Our contractors spray mortar on inside walls, then two people level it by hand with a long straight edge. I want a battery-powered wall plastering machine that levels and smooths the sprayed mortar stripe by stripe. One person should be able to move it along the wall. We'd build about 200 a year. It's a middle-priced product: sturdy, no luxury.

Each stripe should be at least 1.1 m wide, start no higher than 350 mm off the floor and reach at least 2.9 m. A full stroke up should take under 30 seconds. It has to carry 20 kg of scraped-off mortar and stand by itself at full height with that load. Slabs are rough: up to 2 degrees out of level, with 10 mm bumps under a wheel, and people park by eye to about ±30 mm from the right distance. The machine must still leave the wall plumb within 3 mm in 2 m. It has to roll through a doorway 700 mm wide and 2.0 m high. If something is too wide for that, it must come off with hand tools and go back on without being set up again.

Aim for 180 kg. Our chargers are 48 V, so stay with that, and keep the total rated power to 1,200 W. Expect dust and wet mortar; it gets wiped down, not hosed. If the power fails or someone hits stop, nothing may drop, and it must never run into the ceiling. Processes and suppliers are up to you.

## Design

**What the wall and the doorway ask**

The blade has to travel from 350 to 2,900 mm, but the machine must pass under 2,000 mm, so the mast must extend. Hard mortar pushes back on the blade. I assume up to 150 N, to be tested. At 3 m height a small push is a large moment, so stability and plumb decide more here than strength.

**Layout**

| Choice | Alternative | Why it loses |
|---|---|---|
| Frame with one sliding stage, head running on the stage | One fixed mast | Over 2.5 m of blade travel needs a mast taller than the door |
| One rope for stage and head | Second winch on the stage | Puts about 7 kg of motor and reducer up high, with power cables |
| Tilt the mast on two axes | Jack up the base | Four jacks to set at every stripe, instead of two cylinders |
| Pushed by hand | Driven wheels | Rolling drag of about 60 N (3% assumed) plus 70 N on a 2° slope makes 130 N, bumps aside |

The stage travels 1,400 mm and the head 1,631 mm on it, 3,031 mm together. The blade runs from 300 mm to 3,331 mm at the stop, and about 3,280 mm at the top switch.

**One rope, two movements**

The rope runs from the drum round two sheaves on the frame, under the stage's foot sheave, over its top sheave and down to the carriage. The rope's forces on the stage cancel, so the head climbs first. It then meets the stage's cap through a rubber buffer and carries the stage up.

Stage and head weigh about 45 kg: rails 13, ladder 10, trough 6, the rest 16. With 20 kg of mortar that is 640 N. A load pin in the first sheave stops the lift at 350 N above the weight, so the rope sees about 990 N.

The drum's barrel is only 21 mm wide, with three layers. The rope then leaves at about 2°; one layer would need some 55 mm and over 6°.

**Does each axis have enough?**

| Axis | Needs | Has |
|---|---|---|
| Lift | 990 N | 2.4 N m × 50 × 0.6 = 72 N m; on the 52 mm top layer, at 90%, 1,250 N |
| Pitch | 140 N × 2.86 m = 400 N m | 1.5 kN × 0.32 m = 480 N m, at both ends of ±3° |
| Roll | 20 kg at one trough end: 196 N × 0.695 m = 136 N m; a blade caught at one end adds up to 350 N × 0.65 m = 228 N m | 1.5 kN × 0.15 m = 225 N m rated, 450 N m at peak |
| Feed | 140 N high on the wall | 0.64 N m on a 5 mm lead, at 90%: 720 N |

The head hangs on one guide block per side. The full trough, the head's own weight and the blade's drag at the rope's cut-out give each block about 70 N m, and mortar piled at one end adds about as much about another axis, to be confirmed against the catalogue.

**Holding the blade plumb**

The mast pitches on two ears and rolls with a welded cradle, on 20 mm pins in lined bushes. An inclinometer at the frame's top resolves 0.005°, or 0.2 mm in 2 m. Both cylinders are self-locking.

The uprights are 30 × 40 × 3 tube. They are weakest at the screw holes of the lower guide pads, where 140 N × 1.82 m = 255 N m on the pair gives about 47 MPa, before the diagonal stay helps.

Under the cradle, a slide on two 20 mm rails feeds the mast 20 mm back and 60 mm out. Two laser sensors measure the wall for parking and feed.

**Standing on a bad slab**

The front wheels are fixed. The rear castors hang in a beam that rocks ±1.9° on one pin, which takes up 16 mm across the 480 mm track. Electric locks press shoes on the front tyres.

The weak point is here. A 140 N push at full height takes 140 × 3,280 / 464 = 990 N off the front wheels, which carry the locks. The feed's push is therefore limited to 140 N up there, a little under the 150 N assumed, so hard mortar near the top may need a second pass. With an empty trough those wheels carry an estimated 1,370 N at most, so about 380 N is left. On a slab that falls 2° away from the wall they must hold 140 + 70 = 210 N, which asks for a friction of 0.55 or more. Dust may not allow that, so the grip must be tested before release and the limit lowered to suit.

**Materials and processes at 200 a year**

| Pieces | Material | Process and what it asks |
|---|---|---|
| Chassis, slide, cradle, frame | S235 plate and tube | Laser, saw, weld; rail and pad seats milled after welding |
| Ladder | 6063-T6 | Extruded, one die; windows routed, four rail seats milled in one set-up against shoulders |
| Hood, console, trough | DC01, 1.5 to 2 mm | Laser and bend, powder coated |
| Drum, sheaves, pins | C45 | Turned |
| Screw housing, nut plate, lock shoes | 6061-T6 | Milled |
| Carriage and trowel frame | 6061-T6 | Laser-cut plate, sawn bar; light because it rides highest |
| Blade | Spring steel, 1.5 mm | Laser, bend, grind |
| Wear strip | Stainless 304 | Laser |

Only the ladder gets tooling of its own. It carries all four long rails, and a welded one would warp and leave more to mill off their seats.

**Bought parts and wiring**

Servos, worm reducer, cylinders, ball screw, rails, bearings, wheels, locks, battery and controls are bought, except for our own main board. The drivers sit in a closed box under the hood's roof, with glands in its floor and the rear panel as its gasketed lid. Two plugs and one gland at the console feed the mast. The ceiling switch's lead runs in a cable chain. Leads that cross the feed and tilt joints hang in loops; the inclinometer's is a coiled cord.

**Assembly and service**

1. Weld the chassis, slide, cradle and frame, mill their seats and coat them.
2. Fit the axle, feed, cradle with winch, cylinders and battery.
3. Seal the pre-wired hood's seams and console, lower it, then fit locks and front wheels.
4. Build the mast on a bench. The stage's blocks sit on loose pads, screwed down where the rails put them.
5. Pin on the mast, reeve the rope, and bolt on the head.

The head comes off by four M8 bolts from behind. Two dowels, one in a hole and one in a slot, put it back in place.

**Check against the brief**

| Target | Verdict |
|---|---|
| Stripe 1.1 m | Met: 1.3 m |
| 350 mm to 2.9 m | Met: 300 mm to 3.28 m |
| Stroke under 30 s | Met: 2.78 m at 250 mm/s and 0.2 m at 25 mm/s, about 19 s plus ramps |
| 20 kg of mortar | Met for lift and pitch. Roll holds the mortar; a caught blade end makes it 364 N m, above the rated 225 N m but below the 450 N m peak. The cylinder's maker must confirm that it holds this until the blade is freed, or the lift's cut-out must come down or the cylinder grow. The head's guide blocks are to be confirmed |
| Stands full at full height | Missed at work on a 2° slope: estimated 5° or 240 N m before it tips toward the wall, and the slope takes 2° of that. The blade's drag can take another 145 N m, so no margin is left. Two rubber-soled feet, let down 150 mm ahead of the front axle before the lift may run, must add 2,180 N × 0.15 m = 327 N m. The model doesn't have them, and can't be released without them: how they stow for the doorway, stay clear of the lowered head and hold the lift back until they stand has to be worked out, then tested with 20 kg in the trough |
| Slab 2° out, 10 mm bumps | Met: a bump under a front wheel adds 1.2° of roll to a 2° side slope, 3.2° in all, which ±3° would miss by 0.2°. The roll has ±4°, which takes 2 × 150 mm × sin 4° = 21 mm of its cylinder's 24 mm stroke. Pitch needs 2° + 0.6° of its ±3°. The notch in the hood's front is 264 mm high, as the roll arms would graze one of 258 mm |
| Parking ±30 mm | Met on a level floor without bumps: 60 mm of about 69 mm between the feed switches; bumps make it 70 mm. Missed on a 2° slope toward or away from the wall: the pivots, 420 mm up, shift 15 mm, which leaves about ±20 mm. The feed needs 100 mm between its switches, 2 × (30 + 15) plus 10 for bumps; the longer reach comes off the tipping margin, at most 2,180 N × 0.031 m = 68 N m of what the feet add. The model doesn't have this reach, and can't be released without it: its guide blocks already run to within 5 mm of the feed rails' ends, so the blocks' spacing, the ball screw and the slide's window have to be worked out anew |
| Plumb 3 mm in 2 m | To be tested; mast flex counts as well as the sensor |
| Door 700 × 2,000 mm | Met with the head off: 565 × 1,965 mm over bolt heads and ceiling whisker, rolled straight. Both castors turned outward make it 750 mm, so they must trail before the door |
| Head refits without setting up | Met by the dowels: 0.05 mm of play over 230 mm is about 0.3 mm along the blade |
| One person moves it | To be tested: about 130 N uphill, and some 240 N more to start over a 10 mm bump; if that is too much, the wheels must grow. The front wheels don't swivel, so each new stripe means backing off and steering in again |
| 180 kg | Missed: estimated 202 kg. Question to the buyer: is that acceptable, with the feet on top? Weight low down also keeps the machine standing |
| 48 V, 1,200 W | Missed as a total: 750 + 200 + 100 + 30 W of drives, 80 W of locks and 120 W of controls make 1,280 W. The locks rest while the lift runs, which leaves 1,200 W at once. Questions to the buyer: does only that count, or must the lift's rating drop by 80 W? And do the chargers suit a lithium iron phosphate battery? |
| Nothing drops | To be tested: motor brakes, self-locking cylinders |
| Never hits the ceiling | To be tested: a whisker about 33 mm above the blade stops the lift, so a narrow band stays for hand work |
| Dust and wiping | To be tested; the console's panel and front cover close on 2 mm sheet edges, too narrow for a foam gasket, and the seams of console and control box are only stitch-welded. Silicone seals both: the seams after coating, panel and cover by a bead that is laid as they are closed, and renewed whenever they have been opened. Between console and control box the leads pass through a rubber membrane with a hole for each, where a plain grommet would leave 36 mm open |
| Middle price | Not costed |

Still open: there is no yaw axis, so the operator squares the machine to the wall from the sensor readings. 1 mm between the sensors is 4 mm across the blade; if tests show steps between stripes, a yaw adjustment must be added. The long rails' hole tolerance must be checked against the supplier's drawing. Large sheets get their edges broken by hand.

design.py (build123d, millimetres) builds the pieces and their assembly, and ends with product, the parts list, where each made piece names the folder of its shop programs. Its other words: bodies: what moves as one, the first standing still; joins: how the copies of a body hold; joints: a tree, each at 0 in the pose drawn; stops: copies that meet at the end of a range; loops: pins that close a linkage; couples: gears, screws, belts and cables; followers: pushed along until they touch; rolls: how it runs on the floor; cables: drawn only; order: each copy with the way it comes from, and how far; show: about six seconds of the product at work; along: threaded on before the wire is fixed; slings: cloth or cord fast to two bodies; carries: the load of its use; yearly: how many are made in a year; spec: the ratings, loads, sizes and flows of such a product; drives: what moves each axis; tools: tool points with their payload; unit: two parts of one bought reducer or screw; tolerances: datums, sizes and fits that matter, by piece. Part 1 of 6:

FILE: design.py
"""Wall plastering robot: a wheeled base, a self-plumbing mast with one sliding stage, and a trowel head drawn up by a wire rope."""

from functools import cache
from math import atan2, cos, degrees, hypot, pi, radians, sin, tan

from build123d import *

# x runs along the wall, the wall lies toward -y, and y = 0 is the cabinet's front face.

# ---------------------------------------------------------------- threads and fits
PITCH = {3: 0.5, 4: 0.7, 5: 0.8, 6: 1, 8: 1.25, 10: 1.5, 12: 1.75}  # ISO metric coarse
CLEAR = {3: 3.4, 4: 4.5, 5: 5.5, 6: 6.6, 8: 9, 10: 11, 12: 12.5}
LOOSE = {6: 7, 8: 9}  # holes in which a piece finds its place before its screws are tightened
SINK = 2.24  # head of an ISO 10642 screw, in diameters
LEAD = 0.5  # lead-in chamfer
EDGE_BREAK = 0.3  # on cut edges that a hand meets; where neither tumbler nor mill breaks them it is drawn, and done by hand
PLAY = 0.06  # a running fit's clearance, off the shaft
SEAT, HOUSED = 0.01, 0.02  # a bearing's interference on the shaft, and in a seat that holds it
BEARINGS = {7001: (12, 28, 8, 17.1), 6202: (15, 35, 11, 21.4), 2205: (25, 52, 18, 33)}  # bore, outside, width, inner ring
TAPER_BORE, TAPER_D, TAPER_CUP, TAPER_W, TAPER_RACE = 20, 42, 12, 15, (34, 40)  # tapered roller bearing 32004
CLIPS = {4: (9, 0.7), 8: (16, 1), 12: (23, 1.3)}  # DIN 6799 by groove: outside, thickness
CLINCH_HOLE, STANDOFF_HOLE, RIVET_NUT_HOLE, PANEL_HOLE = 5.4, 4.2, {5: 7, 8: 11}, 22.3  # M4 clinch nut, M3 standoff, rivet nuts, 22 mm panel fittings
GLANDS = {12: (15, 7, 22), 16: (19, 9, 25)}  # cable glands by thread: across flats, bore, height
CLIP_RISE, CLIP_REACH, CLIP_FOOT = 6, 12, 3  # cable clip: the cable's height, the screw's distance from it, the foot's thickness

# ---------------------------------------------------------------- chassis and wheels
BASE_W, BASE_L, DECK_Z, DECK_T, CHEEK_T, SKIRT_H = 550, 430, 300, 6, 5, 46
NOSE_Y, NOSE_H = -178, 80
WHEEL_D, WHEEL_W, TYRE_T, WHEEL_X, FRONT_AXLE_Y, FORK_GAP = 200, 45, 18, 240, -100, 60
AXLE_Z = WHEEL_D / 2
TUBE, TUBE_WALL, TUBE_R, LONG_TUBE_X = 40, 3, 4.5, 50
CROSS_TUBE_Y = (20, 353)
TUBE_Z = DECK_Z - DECK_T - TUBE / 2
BEAM_L, BEAM_W, BEAM_H, BEAM_Y, BEAM_Z, BEAM_SLOT, BEAM_SLOT_X = 530, 50, 30, 399, 270, (150, 26), 130
BEAM_ROCK = degrees(atan2(DECK_Z - DECK_T - BEAM_Z - BEAM_H / 2, BEAM_L / 2))
AXLE_PIN_D, AXLE_BUSH_D, AXLE_BUSH_L, AXLE_HEAD_D, AXLE_HEAD_H = 16, 18, 20, 36, 8
AXLE_GRIP = BASE_L - CROSS_TUBE_Y[1] + TUBE / 2
TRAIL, FORK_TOP, FORK_W, FORK_R, BRIDGE_T, SPINDLE_SPIGOT = 35, 243, 60, 6, 10, 24
CASTOR_LIP_D, CASTOR_ROOM_D, CASTOR_PLAY, CASTOR_SHIM = 37, 44, 0.05, 0.3  # the swivel's two bearings stand back to back on a lip; shims on the spindle's end set their play
CASTOR_SPAN = BEAM_H + 2 * (TAPER_W - TAPER_CUP)
SPINDLE_FOOT, SPINDLE_TOP = BEAM_Z - CASTOR_SPAN / 2, BEAM_Z + CASTOR_SPAN / 2 + CASTOR_PLAY - CASTOR_SHIM
POST, POST_H, POST_Y, POST_HOLES = 60, 135, -95, 40
LOCK_ROD_D, LOCK_GAP, LOCK_RESERVE, LOCK_LEAD = 16, 5, 4, (182, 7)  # the reserve takes up tolerance and tyre wear
SHOE_T, SHOE_W, SHOE_H, SHOE_SLOT, SHOE_BOLT_Z = 20, 60, 58, 12.5, 222
SHOE_SOCKET, SHOE_SOCKET_H, SHOE_BORE, SHOE_SEAT = 12, 6, 11, 40  # the shoe sits on a spigot of the rod, and is screwed on from below
SLEEVES = {8: 12, 10: 18}  # outside of the spacer sleeve on a bolt through a tube or fork
LUG_W, LUG_H, LUG_T, LUG_HOLE = 30, 18, 5, 8.5  # tapped lug
STOP_L, STOP_W, STOP_T = 40, 24, 10

# ---------------------------------------------------------------- cabinet and console
SKIN, CABINET_H, CABINET_R = 1.5, 532, 45
TOP_Z = DECK_Z + CABINET_H
NOTCH_W, NOTCH_H = 380, 264  # the roll arms pass under it at full roll, with the feed out
DOOR_Y, DOOR_Z, DOOR_W, DOOR_H, DOOR_GAP, DOOR_DEPTH = 202.5, 554, 351, 414, 2, 18
HINGE_Y, HINGE_X = DOOR_Y + DOOR_W / 2 - 12, BASE_W / 2 - SKIN - LUG_HOLE
HINGE_D, HINGE_HOLE, HINGE_GAP = 6, 6.3, 0.5
HINGE_GRIP = DOOR_H + HINGE_GAP + 2 * LUG_T + 0.4
DOOR_SWING = 2 * degrees(atan2(DOOR_Y + DOOR_W / 2 + DOOR_GAP - HINGE_Y, BASE_W / 2 - HINGE_X))
LATCH_Y, LATCH_W, LATCH_H, LATCH_DEPTH, TONGUE_L, TONGUE_T, LATCH_SQUARE = 63, 30, 85, 21, 34, 3, 8
STRIKE_W, STRIKE_H = 41, 80
HOOD_SCREW_X, HOOD_SCREW_Y = (205, 255), (70, 335)
CONSOLE_W, CONSOLE_Y, CONSOLE_H, CONSOLE_TOP, CONSOLE_LIP, CONSOLE_T = 408, 270, 203, 55, 33, 2
SLOPE_RUN, SLOPE_RISE = BASE_L - CONSOLE_Y - CONSOLE_TOP, CONSOLE_H - CONSOLE_LIP
SLOPE, SLOPE_L = degrees(atan2(SLOPE_RISE, SLOPE_RUN)), hypot(SLOPE_RUN, SLOPE_RISE)
COVER_SCREW_Z, COVER_FOOT_X, LIP_SCREW_X = (36, 174), 105, 150
SCREEN_W, SCREEN_H, SCREEN_S, SCREEN_CUT, SCREEN_HOLES = 216, 146, 90, (192, 128), (204, 110)  # 7 inch panel; s runs down the slope
BUTTON_X, BUTTON_S, LOW_BUTTON_X, LOW_BUTTON_S = 138, (35, 80, 125), 45, 179
HANDLE_X, HANDLE_S, HANDLE_L, HANDLE_H, HANDLE_D, HANDLE_R, HANDLE_THREAD = 184, 100, 160, 42, 14, 21, 12
HANDLE_LUG = (30, 24)
LID_HINGE_X, LID_HINGE_L, LID_HINGE_HOLES, LID_HINGE_LEAF = 65, 44, 26, 9
PLUG_X, PLUG_Z, PLUG_L, GLAND_AT = -165, (986, 936), 62, (-125, 885)
BOOT_Y, BOOT_W, BOOT_L, BOOT_H, BOOT_FOLDS, BOOT_RIM, BOOT_WALL = 118, 150, 216, 130, 6, 16, 2
WIRE_WAY, WIRE_WAY_D = (-175, 384), 40  # from the control box into the console

# ---------------------------------------------------------------- feed
FEED_BACK, FEED_OUT = 20, 60
RAILS = {15: (15, 4, 7.5, 5.3), 20: (17.5, 5, 9.5, 8.5)}  # HG profile rails by width: height, screw, counterbore and its depth
RAIL_PITCH = 60
RAIL_HOLES, RAIL_THREAD_POSITION = {15: 4.5, 20: 6}, 0.25  # the HG rails' own screw holes, and the zone of true position for their threads in the ladder
RAIL_CAP_H = 2.5
BLOCK_W, BLOCK_L, BLOCK_H, BLOCK_HOLES, BLOCK_THREAD = 44, 92, 30, (32, 50), 6  # HGH20HA
FLANGE_W, FLANGE_L, FLANGE_H, FLANGE_T, FLANGE_HOLES = 47, 62, 24, 9, (38, 30)  # HGW15CC
FEED_RAIL_X, FEED_RAIL_Y, FEED_RAIL_L, FEED_BLOCK_Y = 95, 180, 350, (116, 284)
RAIL_SEAT_W, BLOCK_SEAT_W, RAIL_SEAT = 24, 50, 0.5  # the seats of rails, blocks, screw housing and nut are milled after welding
SLIDE_W, SLIDE_L, SLIDE_T, SLIDE_WINDOW, SLIDE_WINDOW_Y = 240, 340, 10, (110, 180), 150
SLIDE_Z = DECK_Z + BLOCK_H + SLIDE_T - 2 * RAIL_SEAT
FEED_STOP_X, FEED_STOP_H, FEED_STOP_L = 20, 40, SLIDE_WINDOW[1] - FEED_BACK - FEED_OUT
SCREW_X, SCREW_Z, SCREW_D, SCREW_LEAD, SCREW_L = 165, 368, 16, 5, 160  # ball screw 1605
NUT_Y, NUT_D, NUT_FLANGE, NUT_CIRCLE = 140, 28, 48, 38  # nut SFU1605
NUT_PLATE_T, NUT_PLATE_W, NUT_PLATE_HOLES, NUT_SEAT_X = 24, 72, 54, 127
HOUSING_Y, HOUSING_W, HOUSING_L, HOUSING_WALLS, HOUSING_FLOOR, HOUSING_HOLES, HOUSING_BORE = 190, 70, 87, (22, 12), 35, (50, 40), 24
HOUSING_THREAD, KEEPER_THREAD = 17, 10
KEEPER, KEEPER_T, KEEPER_HOLES, KEEPER_BORE = 54, 4, 40, 22
KEEPER_GAP = 0.3  # the bearings stand proud of the housing, so that the keeper clamps their outer rings; its screws take 0.5 N m
HOUSING_BEARING_DEPTH = 2 * BEARINGS[7001][2] - KEEPER_GAP
COUPLING_D, COUPLING_L, COUPLING_Y, SCREW_END_D, GRUB_AT, SHAFT_FLAT = 30, 32, 230, 10, (7, 25), 0.5
SERVOS = {60: (50, 70, 4, 14, 30, 133), 80: (70, 90, 6, 19, 35, 165)}  # by frame: pilot, bolt circle, screw, shaft, its length, body
SERVO_FLANGE = 8
COVER_X, COVER_Y, COVER_H, COVER_DROP, COVER_FOOT, COVER_T = (124, 214), (22, 195), 108, 62, 22, 1  # over the ball screw
SENSOR, SENSOR_HOLES, FLAT_SENSOR_H = (40, 20, 26), 28, 18
FEED_SENSOR_Y = (SLIDE_L - FEED_OUT + 6, SLIDE_L + FEED_BACK - 5)
WALL_SENSOR, WALL_SENSOR_AT, WALL_SENSOR_HOLES = (26, 60, 20), (150, 34), ((-8, 14), (8, 24))  # two of them look at the wall over the lowered head

# ---------------------------------------------------------------- cradle, roll and pitch
PIVOT_Y, PIVOT_Z, ROLL_TILT, PITCH_TILT = -20, 420, 4, 3
PIVOT_D, PIVOT_L, PIVOT_HEAD_D, PIVOT_HEAD_T, PIVOT_HOLES = 20, 26, 46, 5, 33
BUSH_D, BUSH_L, BUSH_FLANGE_D, BUSH_FLANGE_T = 23, 8, 30, 1.5  # wrapped flange bush 20 x 23
CRADLE_X, CRADLE_T, CRADLE_END_T, CRADLE_DROP, CRADLE_END_Y = 88, 8, 12, 45, (25, 300)
CRADLE_GAP, PIVOT_SHIM = 2, 0.47  # shims on the roll pins leave the cradle 0.06 of play toward the wall
STAND_Y = (CRADLE_END_Y[0] - CRADLE_GAP - CRADLE_END_T, CRADLE_END_Y[1] + CRADLE_END_T + CRADLE_GAP)
STAND_W, STAND_R = 110, 25
CLEVIS_D, CLEVIS_HEAD, CLEVIS_GAP, CLEVIS_T, CLEVIS_H, EYE_W, EYE_D = 10, 16, 26, 8, 22, 24, 26
SHORT_GRIP, LONG_GRIP = CLEVIS_GAP + 2 * CLEVIS_T, 68
ROLL_X, ROLL_Y, ROLL_TOP = -150, 63, 532
ROLL_GEAR, ROLL_GEAR_AT, ROLL_TUBE, ROLL_CASE_L, ROLL_ROD_D, ROLL_ROD_L, ROLL_MOTOR_D, ROLL_MOTOR_L, ROLL_MOTOR_Y = (56, 90, 35), 15, 44, 130, 20, 90, 42, 90, 45
ROLL_FOOT = SLIDE_Z + CLEVIS_H
ROLL_SPIGOT = (32, 6)  # centres the tube in the gear case
PITCH_X, PITCH_FOOT, PITCH_TOP = -35, (CRADLE_END_Y[1] - CLEVIS_H, 540), (55, 1030)
PITCH_L = hypot(PITCH_FOOT[0] - PITCH_TOP[0], PITCH_TOP[1] - PITCH_FOOT[1])
PITCH_LEAN = degrees(atan2(PITCH_FOOT[0] - PITCH_TOP[0], PITCH_TOP[1] - PITCH_FOOT[1]))
PITCH_TUBE_D, PITCH_ROD_D, PITCH_CASE_L, PITCH_ROD_L = 44, 30, 290, 355
ROLL_STROKE, PITCH_STROKE, COLLAR_RIM, COLLAR_H = 24, 36, 3, 10  # a collar on each rod meets the ends of its chamber at 4.5 degrees of roll and 3.2 of pitch

# ---------------------------------------------------------------- winch
DRUM_Y, DRUM_Z, DRUM_D, DRUM_W, DRUM_RIM_D, DRUM_RIM_T, DRUM_HUB_D = 210, 505, 86, 21, 124, 6, 45  # narrow, so that the rope runs off at 2 degrees: three layers of five turns, three turns dead
DRUM_GUARD_GAP, DRUM_GUARD_TAIL, DRUM_GUARD_HOLES, CRADLE_SHELF = 1.5, 25, 18, 40
ROPE_D, ROPE_LAYER, ROPE_X, ROPE_CLAMP_R, ROPE_CLAMP_T, ROPE_CLAMP_GROOVE = 4, 3.5, 36, 32, 7, 8
DRUM_X = ROPE_X - DRUM_W / 2 - DRUM_RIM_T
SHAFT_D, SHAFT_COLLAR_D, SHAFT_L, KEY_W, KEY_H, KEY_L, KEY_SEAT, KEY_HUB, KEY_AT = 25, 30, 162, 8, 7, 50, 4, 3.3, (36, 116)  # DIN 6885 key 8 x 7
WORM_CENTRES, WORM_RATIO, WORM_W, WORM_HUB_L, WORM_PILOT, WORM_CIRCLE, WORM_THREAD, WORM_FLANGE_Z = 50, 50, 85, 92, 70, 85, 10, 80  # NMRV 050
WORM_X = CRADLE_X + CRADLE_T + WORM_W / 2
DRUM_L = WORM_X - WORM_HUB_L / 2 - DRUM_X
DRUM_HUB_L = DRUM_L - DRUM_W - 2 * DRUM_RIM_T
CUP_D, CUP_T, CUP_BORE, CUP_PILOT, CUP_BOSS, CUP_FLOAT, CUP_WASHER = 104, 10, 44, 66, (62, 15), 2, (18, 1.6)  # the cup is screwed down where the shaft puts it

# ---------------------------------------------------------------- mast frame
FRAME_X, UPRIGHT_W, UPRIGHT_D, FRAME_Y, FRAME_Z, FRAME_H = 83, 30, 40, -70, 50, 1700
FRAME_IN, FRAME_OUT = FRAME_X - UPRIGHT_W / 2, FRAME_X + UPRIGHT_W / 2
FRAME_FRONT, FRAME_BACK, FRAME_TOP = FRAME_Y - UPRIGHT_D / 2, FRAME_Y + UPRIGHT_D / 2, FRAME_Z + FRAME_H
TIE_Y, TIE_T, TIE_H, LOW_TIE_Z, CROSS_TIE_Z, STOP_TIE_Z = -80, 8, 46, 540, 905, 1430
JUNCTION_X, JUNCTION_Z, MAST_LEAD = -SENSOR_HOLES, 1645, (58, 1035)
STOP_X, TOP_SWITCH_Z, HOME_SWITCH, SWITCH_BRACKET = -STOP_W / 2, 1470, (-121, -96, 180), (35, 40, 44)  # each switch trips 50 before its stop and stays covered there
FRAME_SCREW_Z, SIDE_SCREW_Z = (345, 522, 556), (905, 946)
STEADY_W, STEADY_H, STEADY_T, STEADY_HOLES, STEADY_BORE, STEADY_RAMP, STEADY_OFF = 48, 90, 18, (24, 24), (11, 6), 3, 45
STEADY_SHIM_T, STEADY_SHIM_TAIL = 2, 24
STEADY_TIES = ((75, 1), (360, -1), (810, -1))  # height of the tie, and the side on which its block sits
EAR_T, EAR_Z, EAR_BOLT_Y, EAR_BOLT_Z = 8, (330, 577), -61, (345, 370, 535, 560)
ANCHOR_Z, ANCHOR_H, ANCHOR_T = 990, 200, 8
BRACKET_T, BRACKET_H, BRACKET_FOOT, BRACKET_HOLE, BRACKET_HOLES = 6, 90, 50, 37, 60
STAY_TOP, STAY_END, EYE_AT, EYE_R, EYE_HOLE = (-25, 1570), 20, (12, 1648), 24, 22
STAY_L = hypot(PITCH_TOP[0] - STAY_TOP[0], STAY_TOP[1] - PITCH_TOP[1])
STAY_LEAN = degrees(atan2(PITCH_TOP[0] - STAY_TOP[0], STAY_TOP[1] - PITCH_TOP[1]))
STAY_X = PITCH_X - CLEVIS_GAP / 2 - BRACKET_T - UPRIGHT_W / 2
PAD_W, PAD_H, PAD_RISE, PAD_HOLES, PAD_ACCESS, GUIDE_Z = 52, 60, 6, 44, 11, (1485, 1718)
PAD_T, PAD_SEAT_L = PAD_RISE + RAIL_SEAT, PAD_H + 2
SENSOR_PLATE_W, SENSOR_PLATE_H, TILT_SENSOR, TILT_SENSOR_HOLES = 152, 60, (60, 44, 28), 76
FRAME_CAP_T, BUFFER_X, BUFFER_H = 10, 96, 80
TAB_Z, TAB_T, TAB_W, TAB_L = 80, 3, 30, 32
CONDUIT_AT, CONDUIT_Z, CONDUIT_L, CONDUIT_D, CONDUIT_BORE, CONDUIT_RIB, CONDUIT_CLIP_Z = (-124, -56), 400, 600, 24, 16, 12, (622, 946)
LEAD_ARCH_Z = 1085  # over the conduit the lead keeps the slack that feed, roll and pitch take up

# ---------------------------------------------------------------- stage and sheaves
MAST_W, MAST_L, STAGE_Z, STAGE_DOWN, STAGE_UP, CAP_T = 242, 1800, 1085, 1035, 365, 10
LADDER_X, LADDER_L = MAST_W / 2 - RAILS[20][0], MAST_L - CAP_T
LADDER_Y = FRAME_FRONT - PAD_RISE - FLANGE_H  # the seats on its back
LADDER_D, RIB_X, WEB_FRONT, WEB_T, BOX_X, BOX_WALL, BOX_THIN = 40, 82, 36, 7, 60, 8, 4
LADDER_STOCK = 1.5  # milled off the four rail seats; what is left beside each is its datum shoulder
WEB_BACK = WEB_FRONT - WEB_T
WINDOW_Z, WINDOW_PITCH, WINDOW_H, WINDOW_W, WINDOW_R, FIRST_WINDOW_Z, TOP_NOTCH = 75, 285, 245, (108, 108, 84, 84, 84, 84), 8, 62, 90
CAP_Z = STAGE_Z + LADDER_L
CAP_HOLES = [(s * x, -y) for s in (-1, 1) for x, y in ((98, 34.5), (98, 5.5))]
SHEAVE_D, SHEAVE_OUT_D, SHEAVE_W, SHEAVE_GROOVE, SHEAVE_FLARE, SHEAVE_LIP_D = 2 * ROPE_X, 78, 14, 4.4, 1.5, 30
STUD_SPIGOT, STUD_COLLAR, STUD_L, STUD_PLATE_T, STUD_WASHER_T = (16, 3.5), 16.5, 31.6, 10, 4
STUD_D, GUARD_T, GUARD_W, GUARD_GAP, GUARD_ANGLES = 34, 2, 16, 1, (-45, 180, 135, 215)  # a guard keeps a slack rope in each sheave
STUD_REACH = STUD_COLLAR + BEARINGS[6202][2] / 2
STUD_FIT = 0.02  # a sheave's inner ring stands still under its load: it slides on, between the stud's collar and an E-clip
LOAD_PIN_L, LOAD_PIN_THREAD, LOAD_PIN_PLUG = 21, 13, 8
FOOT_Z, BOSS_D, BOSS_L, FOOT_PAD_D, FOOT_PAD_L = 35, 36, 19, 70, 16.4
ROPE_Y = LADDER_Y - WEB_BACK + STUD_REACH  # the plane of the foot sheave
LOW_SHEAVE = (ROPE_Y + 3 * ROPE_X, 490)
HIGH_SHEAVE = (ROPE_Y + ROPE_X, 1785)
CAP_SHEAVE = (ROPE_Y - ROPE_X, CAP_Z - 41)
CHAIN_X, CHAIN_TOP, CHAIN_PITCH, CHAIN_W, CHAIN_H, CHAIN_SCREW_Z = 12, 1700, 25, 20, 13, (910, 1480)
CHAIN_LOOP_Z, CHAIN_LUG = 1440, 16  # the loop hangs between stage and frame, and stays above the foot sheave over the whole travel
CHAIN_R = (TIE_Y - LADDER_Y + WEB_BACK - CHAIN_H) / 2
CHAIN_Y = TIE_Y - CHAIN_H / 2 - CHAIN_R
WHISKER_X, WHISKER_Y, WHISKER_L, WHISKER_LEAN = 14, -LADDER_D - 8, 130, 45

# ---------------------------------------------------------------- carriage and head
CARRIAGE_T, CARRIAGE_H, CARRIAGE_FRONT, CARRIAGE_BACK, FLOOR_BACK = 12, 88, -238, -116, -165
HEAD_STOP, HEAD_STOP_D, HEAD_BUFFER_H, BLOCK_GAP = (30, -181), 25, 10, 4  # a rubber buffer on a post meets the cap before the guide blocks can
CARRIAGE_X, CARRIAGE_Z, CARRIAGE_Y = LADDER_X + BLOCK_H, CAP_Z - BLOCK_GAP - BLOCK_L / 2, LADDER_Y - LADDER_D / 2
FLOOR_Z = CARRIAGE_Z - CARRIAGE_H / 2
HEAD_STOP_L = CAP_Z - HEAD_BUFFER_H - FLOOR_Z
HEAD_DOWN = FLOOR_Z - CARRIAGE_T - STAGE_Z - FOOT_Z - BOSS_D / 2
FACE_SCREW_Z, FLOOR_SCREW_Y = (6, 28), (-180, -215)
SWAGE_D, SWAGE_L, SWAGE_COLLAR, SWAGE_THREAD = 7.5, 45, (14, 4), 20  # swaged stud M8 for 4 mm rope
SOCKET_D, SOCKET_SPIGOT, SOCKET_BORE, SOCKET_DEPTH, SOCKET_FLOOR = 24, 20, 15, 28, 6  # sinks the stud, so that it stops 11 short of the top sheave
HEAD_BOLT_X, HEAD_DOWELS, HEAD_PLATE_W = 160, 230, 344
DOWEL_FIT, DOWEL_SLOT_L = 6.05, 8  # the head sits on one dowel by a hole, and is levelled on the other by a slot
HEAD_PLATE_Y = CARRIAGE_FRONT - 2 * CARRIAGE_T
BAR, RAIL_L, RAIL_Y, ARM_X, MID_POST_X, HEAD_POST_H, STRIP_PITCH, STRIP_T = 25, 1250, -405, 152.5, 137.5, 95, 190, 2
POST_HOLE_Z = 28
TROUGH_STUD_L, TROUGH_NUT_BORE = 25, (14, 12)  # flush studs in the floor, with their nuts sunk in the arms
TROUGH_L, TROUGH_Z, TROUGH_FRONT, TROUGH_BACK, TROUGH_H, TROUGH_FRONT_H, TROUGH_LIP, TROUGH_SCREW_Y = 1390, 2820, -385, -272, 131, 92, 19, (-302, -345)
HEAD_POST_X = (-(RAIL_L - BAR) / 2, -MID_POST_X, MID_POST_X, (RAIL_L - BAR) / 2)
RAIL_TOP = TROUGH_Z + HEAD_POST_H + BAR
BLADE_L, BLADE_T, BLADE_W, BLADE_FOOT, BLADE_ANGLE, BLADE_R, BLADE_BEVEL, BLADE_LAND = 1300, 1.5, 32, 27, 55, 6, 25, 0.5
FACING_T, FACING_NARROW, FACING_UPRIGHT = 2, 12, 20

# ---------------------------------------------------------------- battery and controls
BATTERY, BATTERY_AT, TRAY_T, TRAY_H, STRAP_W, STRAP_FOOT, STRAP_HOOK, STRAP_X = (125, 180, 360), (-192, 244), 2, 30, 30, 32, 40, -218
BATTERY_PLUG, BATTERY_PLUG_AT = (44, 22, 20), (15, 63)  # shrouded, on its back
CASE_W, CASE_Y, CASE_Z, CASE_LIP = 456, 340, 452, 14  # the control box hangs under the roof; the rear panel is its lid
GASKET_W, GASKET_T, GASKET_OUT, GASKET_SQUEEZE, PANEL_GAP = 11, 6, 4.5, 2, 0.5
CASE_D, CASE_H = BASE_L - SKIN - GASKET_T + GASKET_SQUEEZE - CASE_Y, TOP_Z - SKIN - CASE_Z
PANEL_SCREW_Y, PANEL_SCREW_Z, PANEL_TAB_T = 351, (500, 740), 2  # reached through the doors
BACK_Y, BACK_Z, BACK_W, BACK_H, BACK_T, BACK_HOLES = 354, 650, 449, 316, 2, (CASE_W - 2 * SKIN - 2 * LUG_HOLE, 290)
DRIVE_Z, DRIVE_X, DRIVE, LIFT_DRIVE_X, LIFT_DRIVE, DRIVE_HOLES, DRIVE_STRIP = 590, (-45, -2, 41, 84), (34, 60, 120), 160, (100, 60, 120), 138, 6
DIN_X, DIN_Z, DIN_L, DIN_HOLES = 20, 750, 360, 340  # EN 60715 rail 35 x 7.5
DIN_UNITS = {"Breaker": (-136, 36, 60, 84), "Precharge": (-105, 22, 60, 84), "Contactor": (-69, 46, 60, 84), "Terminal block": (-16, 54, 60, 60), "Converter": (35, 42, 60, 96),
             "Safety relay": (70, 23, 60, 96), "PLC": (134, 100, 60, 96)}  # x, width, depth, height
BOARD, BOARD_T, BOARD_AT, BOARD_HOLES, BOARD_HOLE_D, BOARD_LIFT = (130, 90), 2, (-140, 590), (120, 80), 3.2, 10
BOARD_PLUGS = {"supply": (-36, -37), "coil": (-22, -37), "controller": (-7, -37), "feed out": (8, -37), "feed back": (21, -37), "wall right": (36, -37), "buttons": (-27, 37), "screen": (-2, 37),
               "stop": (13, 37), "attitude": (30, 37), "home": (46, 37), "mast": (54, 20), "limits": (54, 2), "wall left": (54, -17)}  # JST headers, from the board's middle
CASE_GLANDS = {"plus": (-191, 402), "minus": (-163, 402), "wall left": (-205, 372), "wall right": (-177, 372), "feed back": (-149, 372), "feed out": (-121, 372), "left lock": (-61, 372),
               "right lock": (-29, 372), "roll": (-13, 402), "pitch": (30, 402), "feed power": (73, 402), "feed encoder": (95, 372), "lift encoder": (204, 372)}  # M12, in the box's floor
LIFT_GLAND = (204, 402)  # M16


# ================================================================ modelling helpers
def frame(origin, z, x=None):
    """A plane through origin that faces z."""
    return Plane(origin, x_dir=x or ((0, 1, 0) if abs(Vector(z).X) > 0.9 else (1, 0, 0)), z_dir=z)


def at(origin, z=(0, 0, 1), x=None):
    return Location(frame(origin, z, x))


def facing(origin, z, y):
    return at(origin, z, tuple(Vector(y).cross(Vector(z))))


UP, DOWN, RIGHT, LEFT, BACK, FRONT = (0, 0, 1), (0, 0, -1), (1, 0, 0), (-1, 0, 0), (0, 1, 0), (0, -1, 0)
SIDES = (-1, 1)


def grid(w, h, centre=(0, 0)):
    return [(centre[0] + i * w / 2, centre[1] + j * h / 2) for i in SIDES for j in SIDES]


def ring(circle, start=45, count=4):
    return [(circle / 2 * cos(radians(start + k * 360 / count)), circle / 2 * sin(radians(start + k * 360 / count))) for k in range(count)]


def row(length, pitch):
    """As many places at that pitch as fit a rail, about its middle."""
    count = int((length - pitch / 2) // pitch) + 1
    return [(k - (count - 1) / 2) * pitch for k in range(count)]


def profile(corners, plane=Plane.XY):
    """A sketch through corners (u, v) or (u, v, radius)."""
    points, runs = [Vector(c[:2]) for c in corners], []
    for k, (corner, p) in enumerate(zip(corners, points)):
        a, b = (points[k - 1] - p).normalized(), (points[(k + 1) % len(points)] - p).normalized()
        r, half = corner[2] if len(corner) > 2 else 0, radians(a.get_angle(b)) / 2
        runs.append((p + a * r / tan(half), p + (a + b).normalized() * (r / sin(half) - r), p + b * r / tan(half)) if r else (p, p, p))
    with BuildSketch(plane) as sketch:
        with BuildLine():
            for before, run in zip(runs[-1:] + runs, runs):
                if (before[2] - run[0]).length > 1e-6:
                    Line(before[2], run[0])
                if (run[0] - run[2]).length > 1e-6:
                    ThreePointArc(*run)
        make_face()
    return sketch.sketch


def rectangle(w, h, r=0, centre=(0, 0)):
    u, v = centre
    return [(u - w / 2, v - h / 2, r), (u + w / 2, v - h / 2, r), (u + w / 2, v + h / 2, r), (u - w / 2, v + h / 2, r)]


def mirrored(half):
    """The whole outline from its +u half."""
    return [*half, *((-c[0], *c[1:]) for c in reversed(half))]


def pad(corners, amount, plane=Plane.XY, mode=Mode.ADD):
    """Extrudes an outline along its plane's normal."""
    extrude(profile(corners, plane), amount=amount, dir=plane.z_dir, mode=mode)


def cut(corners, amount, plane=Plane.XY):
    pad(corners, amount, plane, Mode.SUBTRACT)


def folded(line, t, r):
    """The section of a sheet whose one face follows line; the metal lies to its left, and r is the inside radius."""
    points, face, other = [Vector(p) for p in line], [], []
    ways = [(b - a).normalized() for a, b in zip(points, points[1:])]
    for p, a, b in zip(points, ways[:1] + ways, ways + ways[-1:]):
        turn, normal = a.cross(b).Z, Vector(-a.Y - b.Y, a.X + b.X) / (1 + a.dot(b))
        radii = (0, 0) if abs(turn) < 1e-9 else (r + t, r) if turn > 0 else (r, r + t)
        face.append((p.X, p.Y, radii[0]))
        other.append((p.X + normal.X * t, p.Y + normal.Y * t, radii[1]))
    return face + other[::-1]


def spin(corners, mode=Mode.ADD):
    """Revolves (radius, z) corners about Z."""
    revolve(profile(corners, Plane.XZ), axis=Axis.Z, mode=mode)


def rod(d, length, plane=Plane.XY, points=((0, 0),), mode=Mode.ADD):
    with Locations(plane), Locations(*points):
        Cylinder(d / 2, length, align=(Align.CENTER, Align.CENTER, Align.MIN), mode=mode)


def holes(plane, points, d, depth, sink=0):
    """Holes that go in against the plane's normal; sink is the diameter of a 90 degree countersink."""
    rod(d, depth, plane.offset(-depth), points, Mode.SUBTRACT)
    if sink:
        with Locations(plane), Locations(*points):
            Cone(d / 2, sink / 2, (sink - d) / 2, align=(Align.CENTER, Align.CENTER, Align.MAX), mode=Mode.SUBTRACT)


def reamed(plane, points, d, depth):
    holes(plane, points, d, depth, d + 2 * LEAD)


def tapped(plane, points, size, depth):
    """Blind threads, drilled three pitches deeper."""
    holes(plane, points, size, depth)
    holes(plane, points, round(size - PITCH[size] + 0.001, 1), depth + 3 * PITCH[size])


def break_edges(builder, t):
    """Chamfers a sheet's outline and openings on both faces; its round holes stay sharp for their fasteners."""
    faces = builder.faces()
    seen = [(edge, face.normal_at(edge @ 0.5)) for face in faces for edge in face.edges() if not edge.is_closed and abs(edge.length - t) > 0.01]
    square = [edge for k, (edge, normal) in enumerate(seen) for other, beside in seen[:k] if edge == other and abs(normal.dot(beside)) < 0.1]
    chamfer(square, EDGE_BREAK)


def box_tube(w, h, length):
    """Stock tube along Z about its middle."""
    pad(rectangle(w, h, TUBE_R), length, Plane.XY.offset(-length / 2))
    cut(rectangle(w - 2 * TUBE_WALL, h - 2 * TUBE_WALL, TUBE_R - TUBE_WALL), length, Plane.XY.offset(-length / 2))


def clip_end(d, groove, z):
    """The end of a pin from z on: the groove for its E-clip, a land and a lead-in."""
    w = CLIPS[groove][1] + 0.05
    return [(d / 2, z), (groove / 2, z), (groove / 2, z + w), (d / 2, z + w), (d / 2, z + 4 - LEAD), (d / 2 - LEAD, z + 4)]


def headed_pin(d, grip, head_d, head_h, groove):
    """A pin along Z from under its head."""
    r = (d - PLAY) / 2
    spin([(0, -head_h), (head_d / 2 - LEAD, -head_h), (head_d / 2, LEAD - head_h), (head_d / 2, 0), (r, 0), *clip_end(2 * r, groove, grip + 0.3), (0, grip + 4.3)])


# ================================================================ chassis
FEED_RAIL_HOLES = [(s * FEED_RAIL_X, FEED_RAIL_Y + y) for s in SIDES for y in row(FEED_RAIL_L, RAIL_PITCH)]
HOUSING_SCREWS = grid(*HOUSING_HOLES, (SCREW_X, HOUSING_Y + HOUSING_L / 2))
STRAP_SCREWS = [(STRAP_X, BATTERY_AT[1] + s * (BATTERY[1] / 2 + STRAP_FOOT - 9)) for s in SIDES]
COVER_FOOT_SCREWS = [(COVER_X[1] + COVER_FOOT - 9, y) for y in (COVER_Y[0] + 33, COVER_Y[1] - 25)]
WALL_SENSOR_SCREWS = [(s * WALL_SENSOR_AT[0] + x, WALL_SENSOR_AT[1] + y) for s in SIDES for x, y in WALL_SENSOR_HOLES]
HOUSING_SEAT = (HOUSING_W + 6, HOUSING_L + 6, 6, (SCREW_X, HOUSING_Y + HOUSING_L / 2))
FEED_SENSOR_SCREWS = [(s * SENSOR_HOLES / 2, y) for y in FEED_SENSOR_Y for s in SIDES]
LOCK_CLIP_SCREWS = [(s * (LOCK_LEAD[0] - CLIP_REACH), LOCK_LEAD[1]) for s in SIDES]
RAIL_SEAT_L = BASE_L - CHEEK_T


@cache
def make_deck(milled=True):
    with BuildPart() as part:
        pad(rectangle(BASE_W - 2 * CHEEK_T, BASE_L - CHEEK_T, 0, (0, (BASE_L - CHEEK_T) / 2)), DECK_T, Plane.XY.offset(-DECK_T))
        holes(Plane.XY, FEED_RAIL_HOLES, 5, DECK_T)
        holes(Plane.XY, HOUSING_SCREWS, CLEAR[8], DECK_T)
        holes(Plane.XY, STRAP_SCREWS, 6, DECK_T)
        holes(Plane.XY, FEED_SENSOR_SCREWS + LOCK_CLIP_SCREWS + WALL_SENSOR_SCREWS + COVER_FOOT_SCREWS, 4, DECK_T)
        holes(Plane.XY, [(s * WHEEL_X, BEAM_Y) for s in SIDES], CASTOR_ROOM_D, DECK_T)  # room for the castor spindles as the axle rocks
        if milled:
            break_edges(part, DECK_T)
            for seat in (HOUSING_SEAT, *((RAIL_SEAT_W, RAIL_SEAT_L, 0, (s * FEED_RAIL_X, RAIL_SEAT_L / 2)) for s in SIDES)):
                cut(rectangle(*seat), RAIL_SEAT, Plane.XY.offset(-RAIL_SEAT))
    return part.part


def cheek(back, shoe_hole):
    """A cheek of the front fork in (y, z) from the deck's front edge, running on to y = back."""
    axle, foot = (FRONT_AXLE_Y, AXLE_Z - DECK_Z), AXLE_Z - DECK_Z - 36
    tail = [(-22, -SKIRT_H, 45), (back, -SKIRT_H)] if back else [(-28, -SKIRT_H - 20, 40), (0, -SKIRT_H)]
    pad([(back, 0), (NOSE_Y, 0), (NOSE_Y, -NOSE_H - 5, 10), (FRONT_AXLE_Y - 42, -115, 30), (FRONT_AXLE_Y - 36, foot, 34), (FRONT_AXLE_Y + 38, foot, 34), *tail], CHEEK_T, Plane.YZ)
    holes(Plane.YZ.offset(CHEEK_T), [axle], CLEAR[12], CHEEK_T)
    holes(Plane.YZ.offset(CHEEK_T), [(FRONT_AXLE_Y, SHOE_BOLT_Z - DECK_Z)], shoe_hole, CHEEK_T)


@cache
def make_side_plate(broken=True):
    with BuildPart() as part:
        cheek(BASE_L, 8.4)
        if broken:
            break_edges(part, CHEEK_T)
    return part.part


@cache
def make_inner_cheek():
    with BuildPart() as part:
        cheek(0, SLEEVES[8] + 0.2)  # the lock shoe's sleeve goes in through this cheek
    return part.part


@cache
def make_outrigger_cap():
    with BuildPart() as part:
        pad(folded([(0, 0), (NOSE_Y, 0), (NOSE_Y, -NOSE_H)], CHEEK_T, FORK_R), FORK_GAP, Plane.YZ.offset(-FORK_GAP / 2))
        holes(Plane.XY, grid(POST_HOLES, POST_HOLES, (0, POST_Y)), CLEAR[5], CHEEK_T)
        holes(Plane.XY, [(0, FRONT_AXLE_Y)], LOCK_ROD_D + 4, CHEEK_T)
    return part.part


@cache
def make_rear_plate(broken=True):
    with BuildPart() as part:
        pad(rectangle(BASE_W - 2 * CHEEK_T, SKIRT_H, 0, (0, -SKIRT_H / 2)), CHEEK_T, Plane.XZ)
        reamed(frame((0, 0, BEAM_Z - DECK_Z), BACK), [(0, 0)], AXLE_PIN_D, CHEEK_T)
        if broken:
            break_edges(part, CHEEK_T)
    return part.part


@cache
def make_front_tube():
    with BuildPart() as part:
        box_tube(TUBE, TUBE, BASE_W - 2 * CHEEK_T)
        holes(frame((0, -TUBE / 2, 0), FRONT), [(0, 0)], 6.6, TUBE_WALL)  # vent
    return part.part


@cache
def make_axle_tube():
    with BuildPart() as part:
        box_tube(TUBE, TUBE, BASE_W - 2 * CHEEK_T)
        reamed(frame((TUBE / 2, BEAM_Z - TUBE_Z, 0), RIGHT), [(0, 0)], AXLE_PIN_D, TUBE)
    return part.part


@cache
def make_long_tube():
    with BuildPart() as part:
        box_tube(TUBE, TUBE, CROSS_TUBE_Y[1] - CROSS_TUBE_Y[0] - TUBE)
        holes(frame((0, -TUBE / 2, 0), FRONT), [(0, 0)], 6.6, TUBE_WALL)  # vent
    return part.part


@cache
def make_lug(hole):
    """Welded by its edge at y = 0; the face at z = 0 takes the panel."""
    with BuildPart() as part:
        pad(mirrored([(LUG_W / 2, 0), (LUG_W / 2, LUG_H, 4)]), LUG_T, Plane.XY.offset(-LUG_T))
        holes(Plane.XY, [(0, LUG_HOLE)], hole, LUG_T)
    return part.part


def make_tapped_lug():
    return make_lug(5)


def make_hinge_lug():
    return make_lug(HINGE_HOLE)


@cache
def make_stop_lug():
    with BuildPart() as part:
        pad(rectangle(STOP_L, STOP_W, 1), STOP_T)
    return part.part


@cache
def make_feed_stop():
    """Stands on edge in the slide's window and ends the feed both ways."""
    with BuildPart() as part:
        pad(mirrored([(FEED_STOP_L / 2, 0), (FEED_STOP_L / 2, FEED_STOP_H, 2)]), STOP_T, Plane.YZ.offset(-STOP_T / 2))
    return part.part


@cache
def make_axle_beam():
    with BuildPart() as part:
        Box(BEAM_L, BEAM_W, BEAM_H)
        seats = [(s * WHEEL_X, 0) for s in SIDES]
        holes(Plane.XY.offset(BEAM_H / 2), seats, CASTOR_LIP_D, BEAM_H)
        for way in (UP, DOWN):
            reamed(frame((0, 0, 0), way).offset(BEAM_H / 2), seats, TAPER_D - HOUSED, TAPER_CUP)
        reamed(frame((0, BEAM_W / 2, 0), BACK), [(0, 0)], AXLE_BUSH_D, BEAM_W)
        for s in SIDES:
            cut(rectangle(*BEAM_SLOT, BEAM_SLOT[1] / 2, (s * BEAM_SLOT_X, 0)), BEAM_H, Plane.XY.offset(-BEAM_H / 2))
    return part.part


@cache
def make_axle_pin():
    with BuildPart() as part:
        headed_pin(AXLE_PIN_D, AXLE_GRIP, AXLE_HEAD_D, AXLE_HEAD_H, 12)
    return part.part


@cache
def make_castor_cheek():
    """In (y, z) from the top of the fork, on the swivel axis."""
    drop, half = FORK_TOP - AXLE_Z, FORK_W / 2
    with BuildPart() as part:
        pad([(half, 0, 2), (-half, 0, 2), (-half, -35, 20), (-TRAIL - 22, -drop - 18, 16), (-TRAIL + 15, -drop - 18, 16), (half, -35, 20)], CHEEK_T, Plane.YZ.offset(-CHEEK_T / 2))
        holes(Plane.YZ.offset(CHEEK_T / 2), [(-TRAIL, -drop)], CLEAR[12], CHEEK_T)
    return part.part


@cache
def make_castor_bridge():
    with BuildPart() as part:
        pad(rectangle(FORK_GAP, FORK_W - 4), BRIDGE_T, Plane.XY.offset(-BRIDGE_T))
        holes(Plane.XY, [(0, 0)], SPINDLE_SPIGOT + 0.3, BRIDGE_T)
    return part.part


@cache
def make_castor_spindle():
    r, foot, top = (TAPER_BORE + SEAT) / 2, SPINDLE_FOOT - FORK_TOP, SPINDLE_TOP - FORK_TOP
    with BuildPart() as part:
        spin([(0, -BRIDGE_T), (SPINDLE_SPIGOT / 2 - LEAD, -BRIDGE_T), (SPINDLE_SPIGOT / 2, LEAD - BRIDGE_T), (SPINDLE_SPIGOT / 2, 0), (17, 0), (17, foot - 3), (14, foot),
              (r + LEAD, foot), (r, foot + LEAD), (r, top - LEAD), (r - LEAD, top), (0, top)])
        tapped(Plane.XY.offset(top), [(0, 0)], 8, 13)
    return part.part


@cache
def make_lock_shoe():
    """Its origin is the middle of the face that bears on the tyre."""
    slot = SHOE_BOLT_Z - WHEEL_D - LOCK_GAP
    with BuildPart() as part:
        pad(rectangle(SHOE_W, SHOE_H + 10, 4, (0, SHOE_H / 2 - 5)), SHOE_T, Plane.XY.offset(-SHOE_T / 2))
        holes(Plane.XY.offset(SHOE_T / 2), [(0, -WHEEL_D / 2)], WHEEL_D, SHOE_T)
        travel = LOCK_GAP + LOCK_RESERVE
        cut(rectangle(SHOE_SLOT, travel + SLEEVES[8], SHOE_SLOT / 2, (0, slot + travel / 2)), SHOE_T, Plane.XY.offset(-SHOE_T / 2))
        top = frame((0, SHOE_H, 0), BACK)
        holes(top, [(0, 0)], CLEAR[6], SHOE_H - SHOE_SEAT)
        reamed(top, [(0, 0)], SHOE_SOCKET, SHOE_SOCKET_H + 0.5)
        holes(top.offset(SHOE_SEAT - SHOE_H), [(0, 0)], SHOE_BORE, SHOE_SEAT + 1)
    return part.part


# ================================================================ cabinet and console
BOOT_SCREWS = grid(BOOT_W - BOOT_RIM, BOOT_L - BOOT_RIM, (PITCH_X, BOOT_Y))


@cache
def make_cabinet_shell(broken=True):
    """Both sides and the top in one sheet; its origin is the middle of the lower front edge."""
    half = BASE_W / 2
    with BuildPart() as part:
        pad(folded([(half, 0), (half, CABINET_H), (-half, CABINET_H), (-half, 0)], SKIN, CABINET_R - SKIN), BASE_L, Plane.XZ.offset(-BASE_L))
        cut(rectangle(DOOR_W + 2 * DOOR_GAP, DOOR_H + 2 * DOOR_GAP, 2, (DOOR_Y, DOOR_Z - DECK_Z)), BASE_W, Plane.YZ.offset(-half))
        holes(Plane.YZ.offset(half), [(y, LUG_HOLE) for y in HOOD_SCREW_Y], CLEAR[5], BASE_W)
        top = Plane.XY.offset(CABINET_H)
        cut(rectangle(BOOT_W - 2 * BOOT_RIM, BOOT_L - 2 * BOOT_RIM, 12, (PITCH_X, BOOT_Y)), SKIN, top.offset(-SKIN))
        holes(top, BOOT_SCREWS, CLINCH_HOLE, SKIN)
        holes(top, [WIRE_WAY], WIRE_WAY_D, SKIN)
        if broken:
            break_edges(part, SKIN)
    return part.part


END_PANEL = [(BASE_W / 2 - SKIN, 0), (BASE_W / 2 - SKIN, CABINET_H - SKIN, CABINET_R - SKIN)]


@cache
def make_front_panel():
    with BuildPart() as part:
        pad(mirrored([(NOTCH_W / 2, NOTCH_H, 10), (NOTCH_W / 2, 0), *END_PANEL]), SKIN, Plane.XZ)
        holes(Plane.XZ.offset(SKIN), [(s * x, LUG_HOLE) for s in SIDES for x in HOOD_SCREW_X], CLEAR[5], SKIN)
    return part.part


@cache
def make_rear_panel(broken=True):
    """The lid of the control box; it lies inside the shell, and its fixings are out of sight."""
    half = BASE_W / 2 - SKIN - PANEL_GAP
    with BuildPart() as part:
        pad(mirrored([(half, PANEL_GAP, 1), (half, CABINET_H - SKIN - PANEL_GAP, CABINET_R - SKIN - PANEL_GAP)]), SKIN, Plane.XZ)
        if broken:
            break_edges(part, SKIN)
    return part.part


@cache
def make_panel_tab():
    """About its screw; it is welded to the rear panel by its end toward +y."""
    with BuildPart() as part:
        pad(mirrored([(LUG_W / 2, -LUG_HOLE, 4), (LUG_W / 2, BASE_L - SKIN - PANEL_SCREW_Y)]), PANEL_TAB_T)
        holes(Plane.XY.offset(PANEL_TAB_T), [(0, 0)], CLEAR[5], PANEL_TAB_T)
    return part.part


@cache
def make_panel_gasket():
    """Its origin is level with the floor of the control box."""
    w, h = CASE_W + 2 * GASKET_OUT, CASE_H + GASKET_OUT - SKIN
    with BuildPart() as part:
        pad(rectangle(w, h, 4, (0, h / 2 - GASKET_OUT)), GASKET_T, Plane.XZ)
        cut(rectangle(w - 2 * GASKET_W, h - 2 * GASKET_W, 2, (0, h / 2 - GASKET_OUT)), GASKET_T, Plane.XZ)
    return part.part


@cache
def make_door():
    """A pan whose outer face is z = 0; its hinge edge lies toward +x."""
    relief = 2 * SKIN + 1
    with BuildPart() as part:
        for across, along, plane in ((DOOR_W, DOOR_H, Plane.XZ), (DOOR_H, DOOR_W, Plane.YZ)):
            line = [(across / 2, -DOOR_DEPTH), (across / 2, 0), (-across / 2, 0), (-across / 2, -DOOR_DEPTH)]
            pad(folded(line, SKIN, SKIN), along - 2 * relief, plane.offset(relief - along / 2))
        holes(Plane.XZ.offset(DOOR_H / 2), [(HINGE_Y - DOOR_Y, HINGE_X - BASE_W / 2)], HINGE_HOLE, DOOR_H)
        holes(Plane.XY, [(LATCH_Y - DOOR_Y, 0)], PANEL_HOLE, SKIN)
    return part.part


@cache
def make_door_pivot():
    """One rod through both lugs of a door, about its middle."""
    end = clip_end(HINGE_D, 4, HINGE_GRIP / 2)
    with BuildPart() as part:
        spin([(0, -end[-1][1]), *((r, -z) for r, z in reversed(end)), *end, (0, end[-1][1])])
    return part.part


@cache
def make_door_strike():
    with BuildPart() as part:
        pad(mirrored([(STRIKE_H / 2, 0), (STRIKE_H / 2 - 15, STRIKE_W, 8)]), CONSOLE_T)
    return part.part


@cache
def make_lock_tongue():
    with BuildPart() as part:
        pad([(10, -10, 10), (10, 10, 10), (-TONGUE_L, 10, 6), (-TONGUE_L, -10, 6)], TONGUE_T, Plane.XY.offset(-TONGUE_T))
        cut(rectangle(LATCH_SQUARE + 0.2, LATCH_SQUARE + 0.2), TONGUE_T, Plane.XY.offset(-TONGUE_T))
    return part.part


PANEL_FACE = frame((0, CONSOLE_Y + CONSOLE_TOP, TOP_Z + CONSOLE_H), (0, sin(radians(SLOPE)), cos(radians(SLOPE))))  # y runs down the slope
BUTTONS = [(s * BUTTON_X, v) for s in SIDES for v in BUTTON_S] + [(s * LOW_BUTTON_X, LOW_BUTTON_S) for s in SIDES]
STOP_BUTTON, METER = (BUTTON_X, LOW_BUTTON_S - 5), (-BUTTON_X, LOW_BUTTON_S - 5)
HANDLE_SCREWS = [(s * HANDLE_X, HANDLE_S + k * HANDLE_L / 2) for k in SIDES for s in SIDES]

LID_HINGE_SCREWS = [s * LID_HINGE_X + k * LID_HINGE_HOLES / 2 for s in SIDES for k in SIDES]
COVER_SCREWS = [(s * (CONSOLE_W / 2 - CONSOLE_T - LUG_HOLE), z) for s in SIDES for z in COVER_SCREW_Z] + [(s * COVER_FOOT_X, LUG_HOLE) for s in SIDES]


@cache
def make_console_shell(broken=True):
    """The top and both sides; its origin is the middle of the lower front edge."""
    half, t, depth = CONSOLE_W / 2, CONSOLE_T, BASE_L - CONSOLE_Y
    inset, steep = t / sin(radians(SLOPE)), tan(radians(SLOPE))
    with BuildPart() as part:
        pad(folded([(half, 0), (half, CONSOLE_H), (-half, CONSOLE_H), (-half, 0)], t, t), depth, Plane.XZ.offset(-depth))
        end, back, under = CONSOLE_TOP - 2, depth - t - 0.5, CONSOLE_TOP - inset
        side = [(t, 0), (back, 0), (back, CONSOLE_H - (back - under) * steep), (under + 3 * t / steep, CONSOLE_H - 3 * t), (end, CONSOLE_H - 3 * t), (end, CONSOLE_H), (t, CONSOLE_H)]
        pad(side, CONSOLE_W, Plane.YZ.offset(-half), Mode.INTERSECT)
        holes(Plane.XY.offset(CONSOLE_H), [(x, CONSOLE_TOP - LID_HINGE_LEAF - 1) for x in LID_HINGE_SCREWS], CLINCH_HOLE, t)
        if broken:
            break_edges(part, t)
    return part.part


@cache
def make_console_cover(broken=True):
    with BuildPart() as part:
        pad(mirrored([(CONSOLE_W / 2, 0), (CONSOLE_W / 2, CONSOLE_H, 2 * CONSOLE_T)]), CONSOLE_T, Plane.XZ)
        face = Plane.XZ.offset(CONSOLE_T)
        holes(face, COVER_SCREWS, CLEAR[5], CONSOLE_T)
        holes(face, [(PLUG_X, z - TOP_Z) for z in PLUG_Z], PANEL_HOLE, CONSOLE_T)
        holes(face, [(GLAND_AT[0], GLAND_AT[1] - TOP_Z)], 12.3, CONSOLE_T)
        if broken:
            break_edges(part, CONSOLE_T)
    return part.part


@cache
def make_console_panel(broken=True):
    """The sloping face at z = 0, from its upper edge down along y, and the lip that stands on the cabinet."""
    t, lip = CONSOLE_T, Vector(0, sin(radians(SLOPE)), -cos(radians(SLOPE)))
    foot = Vector(0, SLOPE_L, 0) + lip * CONSOLE_LIP
    with BuildPart() as part:
        pad(folded([(foot.Y, foot.Z), (SLOPE_L, 0), (1, 0)], t, t), CONSOLE_W, Plane.YZ.offset(-CONSOLE_W / 2))
        cut(rectangle(*SCREEN_CUT, 2, (0, SCREEN_S)), t, Plane.XY.offset(-t))
        holes(Plane.XY, grid(*SCREEN_HOLES, (0, SCREEN_S)), CLEAR[3], t)
        holes(Plane.XY, [*BUTTONS, STOP_BUTTON, METER], PANEL_HOLE, t)
        holes(Plane.XY, HANDLE_SCREWS, CLEAR[6], t)
        holes(Plane.XY, [(x, LID_HINGE_LEAF + 1) for x in LID_HINGE_SCREWS], CLINCH_HOLE, t)
        holes(frame(foot - lip * LUG_HOLE, (0, -lip.Z, lip.Y)), [(s * LIP_SCREW_X, 0) for s in SIDES], CLEAR[5], t)
        if broken:
            break_edges(part, t)
    return part.part


@cache
def make_handle():
    with BuildPart() as part:
        with BuildLine(Plane.YZ) as path:
            FilletPolyline((-HANDLE_L / 2, 0), (-HANDLE_L / 2, HANDLE_H), (HANDLE_L / 2, HANDLE_H), (HANDLE_L / 2, 0), radius=HANDLE_R)
        with BuildSketch(Plane.XY), Locations((0, -HANDLE_L / 2)):
            Circle(HANDLE_D / 2)
        sweep(path=path.line)
        tapped(frame((0, 0, 0), DOWN), [(0, s * HANDLE_L / 2) for s in SIDES], 6, HANDLE_THREAD)
    return part.part


@cache
def make_handle_lug():
    """Takes a handle's pull past the panel into the console's side; it is welded by its edge toward +x."""
    wall = CONSOLE_W / 2 - CONSOLE_T - HANDLE_X
    length, half = HANDLE_LUG[0], HANDLE_LUG[1] / 2
    with BuildPart() as part:
        pad([(wall, -half), (wall, half), (wall - length, half, 8), (wall - length, -half, 8)], LUG_T, Plane.XY.offset(-LUG_T))
        holes(Plane.XY, [(0, 0)], CLEAR[6] + 0.4, LUG_T)
    return part.part


# ================================================================ battery and controls
DRIVE_SCREWS = [(x, DRIVE_Z + s * DRIVE_HOLES / 2) for x in (*DRIVE_X, LIFT_DRIVE_X) for s in SIDES]
DIN_SCREWS = [(DIN_X + s * DIN_HOLES / 2, DIN_Z) for s in SIDES]
BOARD_SCREWS = grid(*BOARD_HOLES, BOARD_AT)
